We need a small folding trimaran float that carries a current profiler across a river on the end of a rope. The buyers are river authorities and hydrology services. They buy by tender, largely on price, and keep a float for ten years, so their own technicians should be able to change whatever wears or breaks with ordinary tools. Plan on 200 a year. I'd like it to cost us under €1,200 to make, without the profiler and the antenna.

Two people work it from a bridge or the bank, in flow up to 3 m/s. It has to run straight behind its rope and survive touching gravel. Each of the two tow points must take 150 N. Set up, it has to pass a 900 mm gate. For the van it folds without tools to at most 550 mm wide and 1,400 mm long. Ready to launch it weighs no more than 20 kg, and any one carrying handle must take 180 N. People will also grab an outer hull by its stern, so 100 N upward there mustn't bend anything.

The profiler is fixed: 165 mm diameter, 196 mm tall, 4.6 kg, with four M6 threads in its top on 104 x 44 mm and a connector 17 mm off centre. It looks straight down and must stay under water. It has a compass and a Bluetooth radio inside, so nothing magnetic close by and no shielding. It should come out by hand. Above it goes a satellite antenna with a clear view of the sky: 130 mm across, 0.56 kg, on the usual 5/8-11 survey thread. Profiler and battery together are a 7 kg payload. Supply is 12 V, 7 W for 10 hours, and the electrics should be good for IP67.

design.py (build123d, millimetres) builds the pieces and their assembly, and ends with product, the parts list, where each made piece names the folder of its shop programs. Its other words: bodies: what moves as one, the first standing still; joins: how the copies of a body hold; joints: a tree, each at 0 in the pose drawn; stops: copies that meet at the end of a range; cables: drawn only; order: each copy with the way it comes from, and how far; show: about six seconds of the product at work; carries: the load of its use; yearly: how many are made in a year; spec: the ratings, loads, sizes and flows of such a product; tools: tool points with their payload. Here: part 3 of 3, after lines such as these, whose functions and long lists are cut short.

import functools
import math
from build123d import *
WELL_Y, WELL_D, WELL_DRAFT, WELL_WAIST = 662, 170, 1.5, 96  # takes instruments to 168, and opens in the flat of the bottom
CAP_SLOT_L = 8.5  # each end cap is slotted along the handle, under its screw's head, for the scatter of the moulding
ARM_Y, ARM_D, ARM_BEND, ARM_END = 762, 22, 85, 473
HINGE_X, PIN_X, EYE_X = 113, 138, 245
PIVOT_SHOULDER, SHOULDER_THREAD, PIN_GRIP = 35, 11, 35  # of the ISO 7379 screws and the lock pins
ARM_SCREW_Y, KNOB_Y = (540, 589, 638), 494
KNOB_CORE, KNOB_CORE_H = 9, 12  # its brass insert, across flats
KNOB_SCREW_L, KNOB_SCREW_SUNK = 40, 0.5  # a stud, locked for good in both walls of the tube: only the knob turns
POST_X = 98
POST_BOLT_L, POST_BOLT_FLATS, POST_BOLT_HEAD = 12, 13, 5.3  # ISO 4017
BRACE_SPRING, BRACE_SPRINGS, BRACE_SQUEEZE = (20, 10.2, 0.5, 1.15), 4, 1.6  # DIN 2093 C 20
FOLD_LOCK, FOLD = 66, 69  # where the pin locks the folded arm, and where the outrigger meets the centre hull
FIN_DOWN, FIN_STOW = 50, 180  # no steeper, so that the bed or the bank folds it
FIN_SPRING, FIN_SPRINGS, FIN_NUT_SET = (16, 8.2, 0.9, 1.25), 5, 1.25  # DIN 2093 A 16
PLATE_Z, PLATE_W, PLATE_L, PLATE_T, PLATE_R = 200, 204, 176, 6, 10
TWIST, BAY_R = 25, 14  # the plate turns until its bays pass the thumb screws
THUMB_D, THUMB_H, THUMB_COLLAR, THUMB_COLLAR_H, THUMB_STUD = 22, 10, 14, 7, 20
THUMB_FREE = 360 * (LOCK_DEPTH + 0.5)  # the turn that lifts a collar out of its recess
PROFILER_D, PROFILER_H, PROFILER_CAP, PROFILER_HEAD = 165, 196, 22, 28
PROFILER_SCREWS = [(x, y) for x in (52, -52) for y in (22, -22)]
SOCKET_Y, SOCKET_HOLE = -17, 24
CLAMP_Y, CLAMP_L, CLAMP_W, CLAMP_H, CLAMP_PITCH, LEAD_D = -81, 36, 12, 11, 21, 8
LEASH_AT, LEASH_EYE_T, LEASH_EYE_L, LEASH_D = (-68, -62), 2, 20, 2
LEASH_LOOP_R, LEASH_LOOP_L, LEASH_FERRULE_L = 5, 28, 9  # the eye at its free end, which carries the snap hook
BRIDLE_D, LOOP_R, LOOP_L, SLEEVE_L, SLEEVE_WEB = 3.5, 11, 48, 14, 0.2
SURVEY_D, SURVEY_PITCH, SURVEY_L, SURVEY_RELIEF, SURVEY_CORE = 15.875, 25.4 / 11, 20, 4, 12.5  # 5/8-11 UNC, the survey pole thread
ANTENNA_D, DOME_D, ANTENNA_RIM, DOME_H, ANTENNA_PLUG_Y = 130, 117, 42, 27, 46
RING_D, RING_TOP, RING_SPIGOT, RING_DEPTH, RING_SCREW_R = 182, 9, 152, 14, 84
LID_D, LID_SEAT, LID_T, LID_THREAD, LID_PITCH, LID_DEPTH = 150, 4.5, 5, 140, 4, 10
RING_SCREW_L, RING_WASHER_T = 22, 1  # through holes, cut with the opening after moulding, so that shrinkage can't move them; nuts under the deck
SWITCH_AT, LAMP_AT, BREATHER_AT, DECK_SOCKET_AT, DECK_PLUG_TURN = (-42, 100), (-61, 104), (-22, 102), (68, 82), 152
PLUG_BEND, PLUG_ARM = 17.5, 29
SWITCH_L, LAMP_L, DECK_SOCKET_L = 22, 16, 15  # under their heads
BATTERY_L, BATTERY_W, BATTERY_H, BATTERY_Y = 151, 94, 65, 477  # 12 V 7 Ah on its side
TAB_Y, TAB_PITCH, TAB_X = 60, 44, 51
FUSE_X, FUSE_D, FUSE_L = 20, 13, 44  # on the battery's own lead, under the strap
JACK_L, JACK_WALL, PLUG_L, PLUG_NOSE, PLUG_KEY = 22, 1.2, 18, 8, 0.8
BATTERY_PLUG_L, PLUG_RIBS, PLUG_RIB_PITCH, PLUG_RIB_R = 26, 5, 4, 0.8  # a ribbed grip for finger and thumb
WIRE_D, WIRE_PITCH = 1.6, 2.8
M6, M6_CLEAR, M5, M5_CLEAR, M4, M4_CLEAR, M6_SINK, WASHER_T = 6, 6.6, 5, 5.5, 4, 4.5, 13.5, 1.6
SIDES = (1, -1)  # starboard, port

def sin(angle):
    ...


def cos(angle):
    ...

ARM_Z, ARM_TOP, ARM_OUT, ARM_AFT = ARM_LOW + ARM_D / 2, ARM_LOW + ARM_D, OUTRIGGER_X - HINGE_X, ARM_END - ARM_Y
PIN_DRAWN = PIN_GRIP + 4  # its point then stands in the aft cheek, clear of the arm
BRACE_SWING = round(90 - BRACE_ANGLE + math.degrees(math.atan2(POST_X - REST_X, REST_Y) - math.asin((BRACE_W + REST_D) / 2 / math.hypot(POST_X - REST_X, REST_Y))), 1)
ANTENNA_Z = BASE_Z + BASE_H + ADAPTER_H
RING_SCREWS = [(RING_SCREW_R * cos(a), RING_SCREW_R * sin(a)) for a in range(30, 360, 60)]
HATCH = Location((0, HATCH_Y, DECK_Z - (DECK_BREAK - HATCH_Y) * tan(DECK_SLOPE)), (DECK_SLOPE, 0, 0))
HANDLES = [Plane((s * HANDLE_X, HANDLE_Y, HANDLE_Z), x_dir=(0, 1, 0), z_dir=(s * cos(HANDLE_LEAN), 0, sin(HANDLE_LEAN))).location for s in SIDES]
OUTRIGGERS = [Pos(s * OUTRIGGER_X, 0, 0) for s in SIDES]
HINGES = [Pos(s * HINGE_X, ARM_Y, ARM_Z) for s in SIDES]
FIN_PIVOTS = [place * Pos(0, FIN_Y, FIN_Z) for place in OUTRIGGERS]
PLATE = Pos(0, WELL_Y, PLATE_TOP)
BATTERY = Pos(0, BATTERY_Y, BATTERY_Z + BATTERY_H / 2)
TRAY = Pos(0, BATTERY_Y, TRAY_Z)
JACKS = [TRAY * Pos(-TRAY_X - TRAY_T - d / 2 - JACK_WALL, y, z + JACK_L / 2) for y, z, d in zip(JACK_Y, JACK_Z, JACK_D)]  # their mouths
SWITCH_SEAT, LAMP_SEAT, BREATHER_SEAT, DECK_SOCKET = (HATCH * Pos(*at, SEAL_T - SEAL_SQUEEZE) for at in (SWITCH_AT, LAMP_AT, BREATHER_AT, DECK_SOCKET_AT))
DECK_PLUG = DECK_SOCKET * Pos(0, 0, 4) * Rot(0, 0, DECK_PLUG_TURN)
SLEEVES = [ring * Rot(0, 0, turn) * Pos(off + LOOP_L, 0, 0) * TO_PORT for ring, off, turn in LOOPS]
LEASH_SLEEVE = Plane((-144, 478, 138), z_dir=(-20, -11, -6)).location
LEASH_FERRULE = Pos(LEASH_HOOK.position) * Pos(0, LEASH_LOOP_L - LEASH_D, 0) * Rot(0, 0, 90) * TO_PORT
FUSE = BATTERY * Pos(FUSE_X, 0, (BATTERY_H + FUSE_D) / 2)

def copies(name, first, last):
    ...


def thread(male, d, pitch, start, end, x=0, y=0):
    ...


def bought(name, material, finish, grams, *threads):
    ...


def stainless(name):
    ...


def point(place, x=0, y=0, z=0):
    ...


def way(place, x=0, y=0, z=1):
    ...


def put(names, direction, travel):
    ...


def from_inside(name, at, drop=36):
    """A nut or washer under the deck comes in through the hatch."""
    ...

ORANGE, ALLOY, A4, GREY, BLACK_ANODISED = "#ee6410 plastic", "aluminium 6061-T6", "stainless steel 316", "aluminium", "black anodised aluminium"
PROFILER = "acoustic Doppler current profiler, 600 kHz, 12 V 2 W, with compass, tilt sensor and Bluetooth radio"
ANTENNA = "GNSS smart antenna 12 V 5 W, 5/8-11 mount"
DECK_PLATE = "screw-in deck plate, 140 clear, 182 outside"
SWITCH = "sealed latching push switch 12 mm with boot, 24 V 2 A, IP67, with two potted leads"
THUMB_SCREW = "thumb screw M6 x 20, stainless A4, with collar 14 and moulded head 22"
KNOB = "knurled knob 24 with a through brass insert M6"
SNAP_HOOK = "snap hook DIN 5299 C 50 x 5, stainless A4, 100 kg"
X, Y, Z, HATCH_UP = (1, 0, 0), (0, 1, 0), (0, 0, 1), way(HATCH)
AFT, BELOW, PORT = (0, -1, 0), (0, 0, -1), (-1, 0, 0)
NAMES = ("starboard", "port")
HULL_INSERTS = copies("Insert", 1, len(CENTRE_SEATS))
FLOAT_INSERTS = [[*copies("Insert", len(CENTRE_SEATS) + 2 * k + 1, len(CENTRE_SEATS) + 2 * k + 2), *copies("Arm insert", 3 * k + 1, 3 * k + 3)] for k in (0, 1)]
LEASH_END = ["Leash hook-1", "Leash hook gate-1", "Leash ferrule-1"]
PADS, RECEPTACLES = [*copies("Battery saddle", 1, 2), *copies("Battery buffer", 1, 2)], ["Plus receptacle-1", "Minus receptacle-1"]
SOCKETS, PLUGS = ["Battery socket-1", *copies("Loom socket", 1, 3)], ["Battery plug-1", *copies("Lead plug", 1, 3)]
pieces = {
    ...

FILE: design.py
    "Fin bush": bought("plain sleeve bush 10 x 12 x 4, plastic, for use under water", "acetal (POM)", "dark grey plastic", 0.2),
    # The screws that stay go in with medium threadlocker; those in aluminium with a jointing paste under their heads. The knobs' studs take the strong grade, which also seals their threads
    "Stern screw": stainless("ISO7380 M6x10"), "Bracket screw": stainless("ISO7380 M6x14"), "Handle screw": stainless("ISO7380 M6x14"), "Deck screw": stainless("ISO7380 M6x20"),
    "Profiler screw": stainless("ISO7380 M6x25"), "Arm screw": stainless("ISO7380 M5x30"), "Base screw": stainless("ISO7380 M5x16"), "Tray screw": stainless("ISO7380 M5x10"),
    "Guard screw": stainless("ISO7380 M4x20"), "Clamp screw": stainless("ISO7380 M4x16"), "Frame screw": stainless("ISO10642 M6x20"), "Rest screw": stainless("ISO10642 M6x25"),
    # the silicone ring in each head seals its countersink, and is left out
    "Ring screw": bought(f"countersunk sealing screw M4 x {RING_SCREW_L}, head as ISO 10642 with a silicone ring, stainless A4", A4, "white paint", 2.5, thread(True, M4, 0.7, -2.5, -RING_SCREW_L)),
    "Knob screw": stainless(f"ISO4026 M6x{KNOB_SCREW_L}"), "Post bolt": stainless(f"ISO4017 M8x{POST_BOLT_L}"), "Twist stop": stainless("ISO4762 M4x6"), "Set screw": stainless("ISO4026 M5x20"),
    "Leash screw": stainless("ISO7380 M4x8"), "Pivot nut": stainless("ISO10511 M6"), "Eye nut": stainless("ISO10511 M6"), "Fin nut": stainless("ISO10511 M8"), "Ring nut": stainless("ISO10511 M4"),
    "Pivot screw": bought(f"shoulder screw 8 x {PIVOT_SHOULDER}, M6, ISO 7379, stainless A4", A4, "stainless steel", 21, thread(True, M6, 1, -PIVOT_SHOULDER, -PIVOT_SHOULDER - SHOULDER_THREAD)),
    "Lock pin": bought(f"quick-release pin with locking balls, dia. 6, grip {PIN_GRIP}, metal T handle, stainless", A4, "stainless steel", 25),
    "Eye bolt": bought("eye bolt M6 x 35, eye 11, stainless A4", A4, "stainless steel", 18, thread(True, M6, 1, 0, -35)),
    "Thumb screw": bought(THUMB_SCREW, A4, "stainless steel", 16, thread(True, M6, 1, 0, -THUMB_STUD)),
    "Thumb screw head": bought(THUMB_SCREW, "PA6", "black plastic", 4),
    "Knob": bought(KNOB, "PA6", "black plastic", 5),
    "Knob insert": bought(KNOB, "brass", "brass", 4, thread(False, M6, 1, 0, KNOB_CORE_H)),
    "Tube cap": bought("soft end plug for tube dia. 22, bore 12", "TPE", "black plastic", 2),
    "Handle": bought(f"kayak carry handle, webbing with moulded grip, 170 centres, end caps slotted {M6_CLEAR} x {CAP_SLOT_L}", "PVC", "#2b2d33 plastic", 60),
    "Hatch ring": bought(DECK_PLATE, "ASA", "white plastic", 115, thread(False, LID_THREAD, LID_PITCH, LID_SEAT, -RING_DEPTH)),
    "Hatch lid": bought(DECK_PLATE, "ASA", "white plastic", 115, thread(True, LID_THREAD, LID_PITCH, LID_SEAT - 1, 1 - LID_DEPTH)),
    "Lid seal": {"bought": "ORING 142x2.5", "material": "rubber EPDM"},
    "Profiler cap": bought(PROFILER, "acetal (POM)", "#2a2d31 plastic", 700, *[thread(False, M6, 1, 0, -15, x, y) for x, y in PROFILER_SCREWS]),
    "Profiler housing": bought(PROFILER, "acetal (POM)", "white plastic", 2500),
    "Profiler transducer": bought(PROFILER, "polyurethane", "#28508c plastic", 1400),
    "Profiler plug": bought("right-angle wet-mate plug, 8 contacts, 12 V 3 A, moulded on its lead", "polyurethane", "black plastic", 40),
    "Antenna body": bought(ANTENNA, "PC", "#1d2026 plastic", 440, thread(False, SURVEY_D, SURVEY_PITCH, 0, SURVEY_L + 3), thread(True, 12, 1, 12, 4, 0, ANTENNA_PLUG_Y)),
    "Antenna dome": bought(ANTENNA, "ASA", "white plastic", 120),
    "Antenna plug": bought("circular plug M12 A, 4 contacts, straight, 4 A, IP67, moulded on its lead", "PA6", "black plastic", 14, thread(False, 12, 1, 0, -8)),
    "Switch": bought(SWITCH, "stainless steel 304", "stainless steel", 14, thread(True, 12, 1, 0, -14)),
    "Switch boot": bought(SWITCH, "silicone", "yellow plastic", 2),
    "Lamp": bought("panel indicator lamp 8 mm, LED, 12 V 0.1 W, red, IP67, with two potted leads", "PC", "red plastic", 5, thread(True, 8, 0.75, 0, -14)),
    "Breather": bought("membrane vent M12, IP68", "PA6", "white plastic", 3, thread(True, 12, 1, 0, -11)),
    "Deck socket": bought("circular connector M12 A, 4 pins, panel, front mount, 250 V, 4 A, with potted leads", "brass", "nickel plated", 18, thread(True, 16, 1.5, 0, -15), thread(False, 12, 1, 4, -5)),

    "Deck plug": bought("angled cable plug M12 A, 4 pins, 4 A, IP67, for cable of 6 to 8", "PA6", "#59616b plastic", 23, thread(True, 12, 1, 0, -8.5)),
    "Deck seal": bought("flat seal 12 x 16 x 1.5, EPDM", "rubber EPDM", "black rubber", 0.2),
    "Socket seal": bought("flat seal 16 x 20 x 1.5, EPDM", "rubber EPDM", "black rubber", 0.2),
    "Lamp seal": bought("flat seal 8 x 11 x 1.5, EPDM", "rubber EPDM", "black rubber", 0.1),
    "Panel nut": bought("thin panel nut M12x1, hexagon 14, 2 thick, brass", "brass", "nickel plated", 1.1, thread(False, 12, 1, 0, 2)),
    "Lamp nut": bought("thin panel nut M8x0.75, hexagon 10, 2 thick, brass", "brass", "nickel plated", 0.7, thread(False, 8, 0.75, 0, 2)),
    "Socket nut": bought("thin panel nut M16x1.5, hexagon 19, 2.8 thick, brass", "brass", "nickel plated", 3.1, thread(False, 16, 1.5, 0, 2.8)),
    "Battery": bought("gel lead-acid battery 12 V 7 Ah, 151 x 65 x 94, 4.8 mm tabs", "ABS", "dark grey plastic", 2400),
    "Battery strap": {**bought("hook-and-loop strap 25 x 450", "fabric", "black fabric", 16), "flexible": True},
    "Plus receptacle": bought("insulated tab receptacle 4.8 mm, 10 A, red", "brass", "red plastic", 1),
    "Minus receptacle": bought("insulated tab receptacle 4.8 mm, 10 A, black", "brass", "black plastic", 1),
    "Battery plug": bought("keyed crimp plug dia. 9, 2 poles, 10 A, with shrouded contacts and a ribbed grip", "PA6", "yellow plastic", 4),
    "Battery socket": bought("keyed crimp socket for plug dia. 9, 2 poles, 10 A, with two snap-in pegs", "PA6", "yellow plastic", 3),
    "Lead plug": bought("keyed crimp plug dia. 6.5, 2 poles, 3 A, each in a coding of its own", "PA6", "black plastic", 1.5),
    "Loom socket": bought("keyed crimp socket for plug dia. 6.5, 2 poles, 3 A, with snap-in peg, each in a coding of its own", "PA6", "black plastic", 2),
    "Bridle sleeve": bought("swage sleeve for 3 mm wire rope", "copper", "tinned", 4),
    "Leash sleeve": bought("swage sleeve for 2 mm wire rope", "copper", "tinned", 3),
    "Leash ferrule": bought("swage sleeve for the eye of a 2 mm wire rope", "copper", "tinned", 2),
    "Leash hook": bought(SNAP_HOOK, A4, "stainless steel", 13.3),
    "Leash hook gate": bought(SNAP_HOOK, A4, "stainless steel", 3.7),
    "Leash eye": bought("swage eye for 2 mm wire rope, stainless A4", A4, "stainless steel", 3),
    "Tow ring": bought("welded ring 21 x 5, stainless A4", A4, "stainless steel", 13),
    "Fuse holder": bought("in-line fuse holder with 2 A fuse, 32 V", "PA6", "black plastic", 10),
}

bodies = {
    "hull": ["Centre hull-1"],
    "profiler": ["Instrument plate-1", "Profiler cap-1", "Profiler housing-1", "Profiler transducer-1", "Profiler plug-1", "Plug guard-1", "Cable clamp-1", "Antenna bridge-1", "Antenna base-1",
                 "Antenna adapter-1", "Set screw-1", "Antenna body-1", "Antenna dome-1", "Antenna plug-1", "Leash eye-1", "Leash screw-1",
                 *copies("Guard screw", 1, 2), *copies("Clamp screw", 1, 2), *copies("Profiler screw", 1, 4), *copies("Base screw", 1, 2), *copies("Twist stop", 1, 2)],
    "lid": ["Hatch lid-1", "Lid seal-1"],
}
joins = [
    ["Profiler plug-1", "Profiler cap-1", "press"],  # a wet-mate plug holds by its rubber
    *[[name, "Centre hull-1", "weld"] for name in copies("Weld boss", 1, 4)],  # spin welded
    *[[name, "Battery tray-1", "glue"] for name in PADS],  # self-adhesive
    # the strap is drawn tight and closes on its own hooks and loops, with no knot
    *[["Battery strap-1", name, "tie"] for name in ("Battery-1", "Battery tray-1", "Fuse holder-1")],
    *[[name, "Battery-1", "press"] for name in RECEPTACLES],
    *[[name, "Battery tray-1", "snap"] for name in SOCKETS], *[[plug, socket, "press"] for plug, socket in zip(PLUGS, SOCKETS)],
]
joints = [
    {"name": "lid", "type": "screw", "on": "hull", "moves": "lid", "at": point(HATCH), "axis": HATCH_UP, "pitch": LID_PITCH, "range": [0, 1440], "comes_out": True},
    {"name": "profiler", "type": "turn-slide", "on": "hull", "moves": "profiler", "at": point(PLATE), "axis": Z, "range": {"turn": [0, TWIST], "slide": [0, 220]}, "comes_out": True,
     "after": {"starboard thumb screw": THUMB_FREE, "port thumb screw": THUMB_FREE, "profiler.turn": TWIST}, "holds_by": "hand"},
]
stops = [{"joint": "profiler.slide", "at": 0, "between": ["Instrument plate-1", "Rest post-1"]}, {"joint": "profiler.turn", "at": TWIST, "between": ["Twist stop-1", "Rest post-3"]}]
floats, braces = [], []
for k, (s, side) in enumerate(zip(SIDES, NAMES)):
    n, arm = k + 1, f"{side.capitalize()} arm-1"
    arm_screws, arm_washers, bracket_screws = copies("Arm screw", 3 * k + 1, 3 * n), copies("Arm washer", 3 * k + 1, 3 * n), copies("Bracket screw", 2 * k + 1, 2 * n)
    inner_washer, outer_washer = copies("Friction washer", 2 * k + 1, 2 * n)
    fin_springs, brace_springs = copies("Fin spring", FIN_SPRINGS * k + 1, FIN_SPRINGS * n), copies("Brace spring", BRACE_SPRINGS * k + 1, BRACE_SPRINGS * n)
    bodies[f"{side} arm"] = [arm, *FLOAT_INSERTS[k], *arm_screws, *arm_washers, *bracket_screws, inner_washer, outer_washer, *fin_springs,
                             *[f"{name}-{n}" for name in ("Outrigger", "Vent plug", "Pivot bush", "Tube cap", "Eye bolt", "Eye washer", "Eye nut", "Fin bracket", "Fin washer", "Fin screw", "Fin nut", "Knob screw", "Bridle sleeve")]]
    bodies[f"{side} fin"], bodies[f"{side} brace"], bodies[f"{side} pin"] = [f"Fin-{n}", f"Fin bush-{n}"], [f"Brace-{n}"], [f"Lock pin-{n}"]
    bodies[f"{side} knob"], bodies[f"{side} thumb screw"] = [f"Knob insert-{n}", f"Knob-{n}"], [f"Thumb screw-{n}", f"Thumb screw head-{n}"]
    joins += [[f"Vent plug-{n}", f"Outrigger-{n}", "weld"],  # spin welded
              [f"Pivot bush-{n}", arm, "press"], [f"Tube cap-{n}", arm, "press"], [f"Fin bush-{n}", f"Fin-{n}", "press"], [f"Brace circlip-{n}", f"Post-{n}", "snap"]]
    joints += [
        # the lock pin holds the arm level in the fork's upper hole, and at FOLD_LOCK in the lug's
        {"name": f"{side} fold", "type": "hinge", "on": "hull", "moves": f"{side} arm", "at": point(HINGES[k]), "axis": [0, s, 0], "range": [0, FOLD], "lifted": True,
         "after": {f"{side} knob": 720, f"{side} brace": 55, f"{side} pin": PIN_DRAWN}, "holds_by": [f"Lock pin-{n}", arm]},
        {"name": f"{side} fin", "type": "hinge", "on": f"{side} arm", "moves": f"{side} fin", "at": point(FIN_PIVOTS[k]), "axis": PORT, "range": [-FIN_DOWN, FIN_STOW], "lifted": True,
         "holds_by": [inner_washer, f"Fin-{n}"]},
        {"name": f"{side} brace", "type": "hinge", "on": "hull", "moves": f"{side} brace", "at": [s * POST_X, WELL_Y, ARM_TOP], "axis": [0, 0, -s], "range": [0, BRACE_SWING],
         "after": {f"{side} knob": 720}, "holds_by": [f"Brace bush-{n}", f"Brace-{n}"]},
        {"name": f"{side} knob", "type": "screw", "on": f"{side} arm", "moves": f"{side} knob", "at": point(OUTRIGGERS[k], 0, KNOB_Y, ARM_TOP), "axis": Z, "pitch": 1, "range": [0, 14 * 360], "comes_out": True},
        {"name": f"{side} pin", "type": "slide", "on": "hull", "moves": f"{side} pin", "at": [s * PIN_X, ARM_Y, ARM_Z], "axis": AFT, "range": [0, PIN_GRIP + 10], "comes_out": True},
        {"name": f"{side} thumb screw", "type": "screw", "on": "hull", "moves": f"{side} thumb screw", "at": point(PLATE, s * POST_X), "axis": Z, "pitch": 1, "range": [0, 16 * 360], "comes_out": True},
    ]
    stops += [{"joint": f"{side} fold", "at": 0, "between": [arm, "Mount frame-1"]}, {"joint": f"{side} fold", "at": FOLD, "between": [f"Outrigger-{n}", "Centre hull-1"]},
              {"joint": f"{side} fin", "at": -FIN_DOWN, "between": [f"Fin-{n}", f"Outrigger-{n}"]}, {"joint": f"{side} fin", "at": FIN_STOW, "between": [f"Fin-{n}", f"Outrigger-{n}"]},
              {"joint": f"{side} brace", "at": 0, "between": [f"Brace-{n}", f"Knob screw-{n}"]}, {"joint": f"{side} brace", "at": BRACE_SWING, "between": [f"Brace-{n}", f"Rest post-{n}"]},
              {"joint": f"{side} pin", "at": 0, "between": [f"Lock pin-{n}", f"Root fork-{n}"]}]
    floats += [
        {"group": f"{side} tube", "steps": [{"put": [arm]}, put(f"Pivot bush-{n}", Y, 25), put(f"Tube cap-{n}", AFT, 20), put(f"Knob screw-{n}", Z, 25),
                                            put(f"Eye bolt-{n}", Y, 45), put(f"Eye washer-{n}", AFT, 25), put(f"Eye nut-{n}", AFT, 25)]},
        {"group": f"{side} fin", "steps": [{"put": [f"Fin-{n}"]}, put(f"Fin bush-{n}", X, 10)]},
        # the fin's pivot is put together and its friction set on the bench
        {"group": f"{side} blade", "steps": [{"put": [f"Fin screw-{n}"]}, *[put(name, X, 45) for name in (outer_washer, f"@{side} fin", inner_washer, f"Fin bracket-{n}", f"Fin washer-{n}", *fin_springs, f"Fin nut-{n}")]]},
        {"group": f"{side} float", "steps": [
            {"put": FLOAT_INSERTS[k]}, put(f"Outrigger-{n}", BELOW, 200), put(f"Vent plug-{n}", Z, 15), put(f"@{side} blade", Z, 80), put(bracket_screws, Z, 50),
            put(f"@{side} tube", Z, 30), put(arm_washers, Z, 10), put(arm_screws, Z, 40)]},
        put(f"@{side} float", (s, 0, 0), 120), put(f"Pivot screw-{n}", AFT, 55), put(f"Pivot washer-{n}", Y, 20), put(f"Pivot nut-{n}", Y, 20), put(f"Lock pin-{n}", AFT, 50),
    ]
    braces += [*[put(name, Z, 30) for name in (*brace_springs, f"Brace bush-{n}", f"Brace-{n}", f"Brace washer-{n}", f"Brace shim-{n}", f"Brace circlip-{n}")], put(bodies[f"{side} knob"], Z, 30)]
bodies["port arm"] += LEASH_END

BATTERY_TIP, BATTERY_ROCK = 50, (0, 63, 7.5)  # the battery is tipped up about its forward end and drawn out aft end first
TRAY_TIP, TRAY_ROCK, TRAY_RISE = 40, (0, 105, 45), 60  # and so is the tray, before the hatch ring is on
order = [
    {"put": HULL_INSERTS}, put("Centre hull-1", BELOW, 200),  # the hulls are moulded round their inserts: the wall shuts each in by its waist and keys it by its hexagon
    put(copies("Weld boss", 1, 4), Z, 170),
    # the loom is crimped and tested on the bench, and goes in with the tray
    {"group": "tray", "steps": [{"put": ["Battery tray-1"]}, put(PADS, Z, 30), put(SOCKETS, PORT, 10)]},
    {"put": ["@tray"], "turn": {"at": point(TRAY, *TRAY_ROCK), "axis": PORT, "angle": TRAY_TIP}, "path": [[5, -10, 15], [0, -260 * cos(TRAY_RISE), 260 * sin(TRAY_RISE)]]},
    put(copies("Tray screw", 1, 4), Z, 170),
    # each fitting's plug and leads are passed through its hole and its nut
    put([*copies("Deck seal", 1, 2), "Lamp seal-1", "Socket seal-1"], HATCH_UP, 10), put(["Switch-1", "Switch boot-1"], HATCH_UP, 40), put(["Lamp-1", "Breather-1", "Deck socket-1"], HATCH_UP, 40),
    *[from_inside(name, at) for name, at in zip([*copies("Panel nut", 1, 2), "Lamp nut-1", "Socket nut-1"], (SWITCH_AT, BREATHER_AT, LAMP_AT, DECK_SOCKET_AT))],
    {"put": PLUGS[1:], "path": [[0, 0, 25], [15, 0, 0], [0, 0, 100]]},
    put("Hatch gasket-1", HATCH_UP, 20), put("Hatch ring-1", HATCH_UP, 30), put(copies("Ring screw", 1, 6), HATCH_UP, 30),
    *[from_inside(f"Ring {name}-{k}", at, 14) for name in ("washer", "nut") for k, at in enumerate(RING_SCREWS, 1)],
    # the battery keeps its own lead, with fuse and plug, when it is changed or charged
    {"group": "battery", "steps": [{"put": ["Battery-1"]}, put(RECEPTACLES, Y, 30)]},
    {"put": ["@battery"], "turn": {"at": point(BATTERY, *BATTERY_ROCK), "axis": PORT, "angle": BATTERY_TIP}, "from": [0, -cos(BATTERY_TIP), sin(BATTERY_TIP)], "travel": 260},
    put("Fuse holder-1", Z, 90), {"put": ["Battery strap-1"], "in_place": "tied"}, put(PLUGS[0], Z, 110),  # the strap lies ready under the tray, and is closed under the hatch
    {"group": "lid", "steps": [{"put": ["Hatch lid-1"]}, put("Lid seal-1", way(HATCH, 0, 0, -1), 20)]}, put("@lid", HATCH_UP, 30),
    put(copies("Stern washer", 1, 4), Z, 30), put(copies("Stern screw", 1, 4), Z, 40),
    *[step for k, place in enumerate(HANDLES) for step in (put(f"Handle-{k + 1}", way(place), 30), put(copies("Handle screw", 2 * k + 1, 2 * k + 2), way(place), 30))],
    {"group": "mount", "steps": [{"put": ["Mount frame-1"]}, put([*copies("Rest post", 1, 4), *copies("Root fork", 1, 2)], Z, 40),
                                 put([*copies("Frame screw", 1, 4), *copies("Rest screw", 1, 4), *copies("Post bolt", 1, 2)], BELOW, 25), put(copies("Post", 1, 2), Z, 20)]},
    put("@mount", Z, 30), put(copies("Deck washer", 1, 4), Z, 40), put(copies("Deck screw", 1, 4), Z, 40), *floats, *braces,
    {"group": "antenna mount", "steps": [{"put": ["Antenna bridge-1"]}, put("Antenna base-1", Z, 20), put(copies("Base screw", 1, 2), BELOW, 50)]},
    {"group": "antenna", "steps": [{"put": ["Antenna body-1", "Antenna dome-1"]}, put("Antenna adapter-1", BELOW, 30)]},
    {"group": "plate", "steps": [{"put": ["Instrument plate-1"]}, put(copies("Twist stop", 1, 2), BELOW, 15)]},
    {"group": "instrument", "steps": [
        {"put": ["Profiler housing-1", "Profiler transducer-1", "Profiler cap-1"]}, put("@plate", Z, 30), put("Profiler plug-1", Z, 30),
        put(["Plug guard-1", "Cable clamp-1", "Leash eye-1"], Z, 40), put([*copies("Guard screw", 1, 2), *copies("Clamp screw", 1, 2), "Leash screw-1"], Z, 30), put("@antenna mount", Z, 40),
        put(copies("Profiler screw", 1, 4), Z, 60), put("@antenna", Z, 30), put("Set screw-1", AFT, 30), {"put": ["Antenna plug-1"], "path": [[0, 0, -10], [0, 40, 0]]}]},
    put("@instrument", Z, 220), *[put(bodies[f"{side} thumb screw"], Z, 30) for side in NAMES], put("Deck plug-1", HATCH_UP, 14),
    # the ropes are passed through their rings and the sleeves swaged on them, which holds sleeves, tow ring and snap hook
    put([*copies("Bridle sleeve", 1, 2), "Leash sleeve-1"], Z, 40), put([*copies("Bridle sleeve", 3, 4), "Tow ring-1"], PORT, 40), put(LEASH_END, PORT, 100),
]


def cable(d, finish, *points):
    return {"d": d, "finish": finish, "through": [[body, list(at), list(Vector(heading).normalized())] for body, at, heading in points]}


def leads(seat, length, jack, *route):
    """A deck fitting's two leads, side by side from its barrel to its plug."""
    return [cable(WIRE_D, colour, ("hull", point(seat, 0, s * WIRE_PITCH / 2, -length), way(seat, 0, 0, -1)),
                  *[("hull", Vector(at) + Vector(apart) * (s * WIRE_PITCH / 2), heading) for at, heading, apart in route], ("hull", point(jack, 0, s * WIRE_PITCH / 2, PLUG_L), BELOW))
            for s, colour in zip(SIDES, (RED, BLACK))]


def link(colour, drop, *ends):
    """A wire of the loom, in a loop under two sockets; each end is a socket and its inner (1) or outer (-1) contact."""
    start, end = (Vector(point(jack, s * WIRE_PITCH / 2, 0, -JACK_L)) for jack, s in ends)
    level = Vector(start.X, start.Y, end.Z)
    down = [("hull", level, BELOW)] if start.Z > end.Z else []
    return cable(WIRE_D, colour, ("hull", start, BELOW), *down, ("hull", (level + end) / 2 - Vector(0, 0, drop), AFT), ("hull", end, Z))


def rope_eye(body, sleeve, turn, sizes=(BRIDLE_D, SLEEVE_L, LOOP_R, LOOP_L)):
    """From the rope's cut end through its sleeve, round the ring and back through the sleeve (turn 1), or the other way about (turn -1)."""
    rope, sleeve_l, r, length = sizes
    bore, mouth, out, back = (rope + SLEEVE_WEB) / 2, sleeve_l / 2 + 1, way(sleeve), way(sleeve, 0, 0, -1)
    side = [(bore, -mouth), (bore, mouth), (r, length - r)]
    return [*[(body, point(sleeve, -turn * x, 0, z), out) for x, z in side], (body, point(sleeve, 0, 0, length), way(sleeve, turn, 0, 0)),
            *[(body, point(sleeve, turn * x, 0, z), back) for x, z in side[::-1]]]


def past_battery(x, jack):
    """A pair of leads runs aft low and outboard, clear of the fingers at the battery's plug, and turns in to its own."""
    y = jack.position.Y
    return ((x, 490, 88), AFT, X), ((x, y + 12, 88), AFT, X), ((-64, y, 97), X, Y)


def both(joint, value):
    return {f"{side} {joint}": value for side in NAMES}


TAB_END = BATTERY_Y + TAB_Y + 20
PLUS_TAB, MINUS_TAB = (point(BATTERY, TAB_X, TAB_END - BATTERY_Y, s * TAB_PITCH / 2) for s in SIDES)
RED, BLACK, BRIDLE = "red plastic", "black plastic", "#e4dfd0 plastic"

# One rail: 12 V from the 7 Ah gel battery, 0.6 A with the antenna, in wire of 0.5 mm2. Every joint is crimped or potted on the bench.
# The battery's lead takes plus through a 2 A fuse, and both poles to a keyed plug under the hatch, by which it is also charged.
# The loom on the tray takes plus to the deck switch, and the switched plus and the minus to the deck socket and the lamp; each has two leads and a plug.
# The lead carries both poles from the deck plug to the profiler (2 W); its branch feeds the antenna (5 W) and brings back its serial data.
# Transducer, compass, tilt sensor and radio are inside the profiler. Nothing is driven, so there is no driver, brake or stop button: the switch cuts everything.
BATTERY_JACK, SWITCH_JACK, SOCKET_JACK, LAMP_JACK = JACKS
cables = [
    cable(WIRE_D, RED, ("hull", PLUS_TAB, Y), ("hull", (40, TAB_END + 9, 90), (-1, 0, 0.6)), ("hull", point(FUSE, 0, 40 + FUSE_L / 2), AFT), ("hull", point(FUSE, 0, FUSE_L / 2), AFT)),
    cable(WIRE_D, RED, ("hull", point(FUSE, 0, -FUSE_L / 2), AFT), ("hull", (0, 438, 102), (-1, 0, 0.4)), ("hull", (-47, 453, 129), (-1, 0.2, 0)),
          ("hull", point(BATTERY_JACK, 0, -WIRE_PITCH / 2, BATTERY_PLUG_L), BELOW)),
    cable(WIRE_D, BLACK, ("hull", MINUS_TAB, Y), ("hull", (54, TAB_END + 16, 62), Z), ("hull", (46, TAB_END + 4, 97), (-0.6, -1, 0)), ("hull", (0, 515, 99), (-1, -1, 0)),
          ("hull", (-47, 460, 129), (-1, -0.4, 0)), ("hull", point(BATTERY_JACK, 0, WIRE_PITCH / 2, BATTERY_PLUG_L), BELOW)),
    link(RED, 8, (BATTERY_JACK, -1), (SWITCH_JACK, -1)), link(RED, 7, (SWITCH_JACK, 1), (SOCKET_JACK, 1)), link(RED, 7, (SOCKET_JACK, 1), (LAMP_JACK, 1)),
    link(BLACK, 16, (BATTERY_JACK, 1), (SOCKET_JACK, -1)), link(BLACK, 7, (SOCKET_JACK, -1), (LAMP_JACK, -1)),
    *leads(SWITCH_SEAT, SWITCH_L, SWITCH_JACK, ((-56, 535, 110), (-0.4, -1, 0), BELOW), *past_battery(-76, SWITCH_JACK)),
    *leads(DECK_SOCKET, DECK_SOCKET_L, SOCKET_JACK, ((40, 560, 112), PORT, Y), ((-45, 560, 104), PORT, Y), ((-72, 530, 102), (-0.4, -1, -0.2), X), *past_battery(-82, SOCKET_JACK)),
    *leads(LAMP_SEAT, LAMP_L, LAMP_JACK, ((-76, 540, 112), (-0.3, -1, -0.6), X), *past_battery(-88, LAMP_JACK)),
    cable(LEAD_D, "black rubber", ("profiler", point(PLATE, 0, SOCKET_Y - 46, 4.6), AFT), ("profiler", point(PLATE, 0, -PLATE_L / 2 - 2, LEAD_D / 2), AFT),
          ("hull", (-13, 510, 184), (-0.3, -1, -0.4)), ("hull", (-48, 472, 165), (-1, 0, -0.1)), ("hull", (-78, 503, 167), (0, 1, 0.1)), ("hull", (-52, 536, 173), (1, 0.55, 0.05)),
          ("hull", (10, 561, 178), X), ("hull", point(DECK_PLUG, PLUG_ARM, 0, PLUG_BEND), way(DECK_PLUG, -1, 0, 0))),
    cable(4.5, "black rubber", ("profiler", point(PLATE, 0, SOCKET_Y + 10.5, 20), Y), ("profiler", point(PLATE, 0, ANTENNA_PLUG_Y - 20, 20), Y),
          ("profiler", point(PLATE, 0, ANTENNA_PLUG_Y, 40), Z), ("profiler", (0, WELL_Y + ANTENNA_PLUG_Y, ANTENNA_Z - 30), Z)),
    # the bridle: two equal legs of coated 3 mm wire rope from the eye bolts to the tow ring; the starboard leg's slack lies on the foredeck
    cable(BRIDLE_D, BRIDLE, *rope_eye("starboard arm", SLEEVES[0], 1), ("hull", (120, 799, 179), (-1, 0.08, 0)), ("hull", (56, 815, 173), (-0.6, 1, -0.2)), ("hull", (0, 899, 161), PORT),
          ("hull", (-56, 822, 168), (-0.5, -1, 0)), ("hull", (-100, 794, 154), (-1, -0.7, -0.8)), ("hull", (-120, 772, 132), (-0.3, -1, -0.6)), *rope_eye("hull", SLEEVES[2], -1)),
    cable(BRIDLE_D, BRIDLE, *rope_eye("port arm", SLEEVES[1], 1), ("hull", (-256, 905, 181), Y), ("hull", (-196, 984, 180), X),
          ("hull", (-116, 890, 158), (0.3, -1, -0.35)), ("hull", (-104, 805, 118), (-0.08, -1, -0.5)), *rope_eye("hull", SLEEVES[3], -1)),
    # the instrument's leash, from its eye on the plate; afloat, its snap hook is clipped to the tow ring, which the taut bridle holds 730 away
    cable(LEASH_D, BLACK, ("profiler", point(PLATE * Pos(*LEASH_AT), 0, -LEASH_EYE_L, 2.5), AFT), ("profiler", point(PLATE, LEASH_AT[0], -PLATE_L / 2 - 2, 2.5), AFT),
          ("hull", (-92, 520, 172), (-0.7, -1, -0.7)), *[("hull", point(LEASH_SLEEVE, 0, 0, z), way(LEASH_SLEEVE)) for z in (-13, 13)],
          ("hull", (-218, 440, 128), (-1, -0.4, 0)), ("port arm", (-275, 426, 132), (-1, -0.05, 0.3)), ("port arm", (-316, 428, 145), (-1, 0.4, 0.1)), ("port arm", (-350, 456, 146), (-1, 0.3, 0)),
          ("port arm", (-386, 440, 132), (-1, -0.7, -0.9)), ("port arm", (-402, 420, 88), (0, -0.4, -1)), ("port arm", (-392, 385, 30), (0.3, -0.8, -1)), ("port arm", (-366, 310, 2), (0.3, -1, 0)),
          *rope_eye("port arm", LEASH_FERRULE, 1, (LEASH_D, LEASH_FERRULE_L, LEASH_LOOP_R, LEASH_LOOP_L))),
]

product = {
    "name": "Folding float for a river current profiler",
    "yearly": 200,
    "pieces": pieces, "bodies": bodies, "joins": joins, "joints": joints, "stops": stops, "order": order,
    "cables": cables,
    "show": [
        {"move": {**both("fin", -12), **both("thumb screw", THUMB_FREE)}, "seconds": 1},
        {"move": {**both("fin", 40), "profiler.turn": TWIST}, "seconds": 0.5},
        {"move": {**both("fin", FIN_STOW), "profiler.slide": 120, **both("knob", 720)}, "seconds": 1},
        {"move": {**both("brace", 55), **both("pin", PIN_DRAWN), "profiler.slide": 0}, "seconds": 1},
        {"move": {**both("fold", FOLD_LOCK), "profiler.turn": 0}, "seconds": 1.5},
        {"move": {**both("fold", 0), **both("thumb screw", 0)}, "seconds": 1},
        {"move": {**both("brace", 0), **both("pin", 0), **both("fin", 0)}, "seconds": 1},
        {"move": both("knob", 0), "seconds": 0.5},
    ],
    "tools": [{"on": "Instrument plate-1", "at": point(PLATE, 0, 0, -PLATE_T - PROFILER_H), "payload_kg": 7}],
    "carries": [{"on": ["Instrument plate-1"], "newtons": 70}],
    "spec": {
        "size": [None, 800, None],
        "grams": 17000 + 1000,
        "volts": 12, "watts": 7, "run_hours": 10, "ip": 67,
        "mates": [["Antenna adapter-1", "5/8-11"]],
        "loads": [*[{"on": name, "newtons": 150, "way": Y} for name in copies("Eye bolt", 1, 2)],  # the tow: five times the drag at 3 m/s
                  *[{"on": name, "newtons": 180, "way": Z} for name in copies("Handle", 1, 2)],  # lifted by one handle
                  *[{"on": name, "newtons": 100, "way": Z} for name in copies("Outrigger", 1, 2)],  # an outrigger pressed under
                  {"on": "Outrigger-1", "newtons": 100, "way": Z, "at": point(OUTRIGGERS[0], 0, 40, 60)},  # or lifted by its stern
                  {"on": "Fin-1", "newtons": 30, "way": X, "at": point(FIN_PIVOTS[0], 0, -245, -14)},  # 5 degrees of yaw at 3 m/s
                  *[{"on": "Battery-1", "newtons": 120, "way": jolt} for jolt in (AFT, Z)]],  # 5 g
    },
}
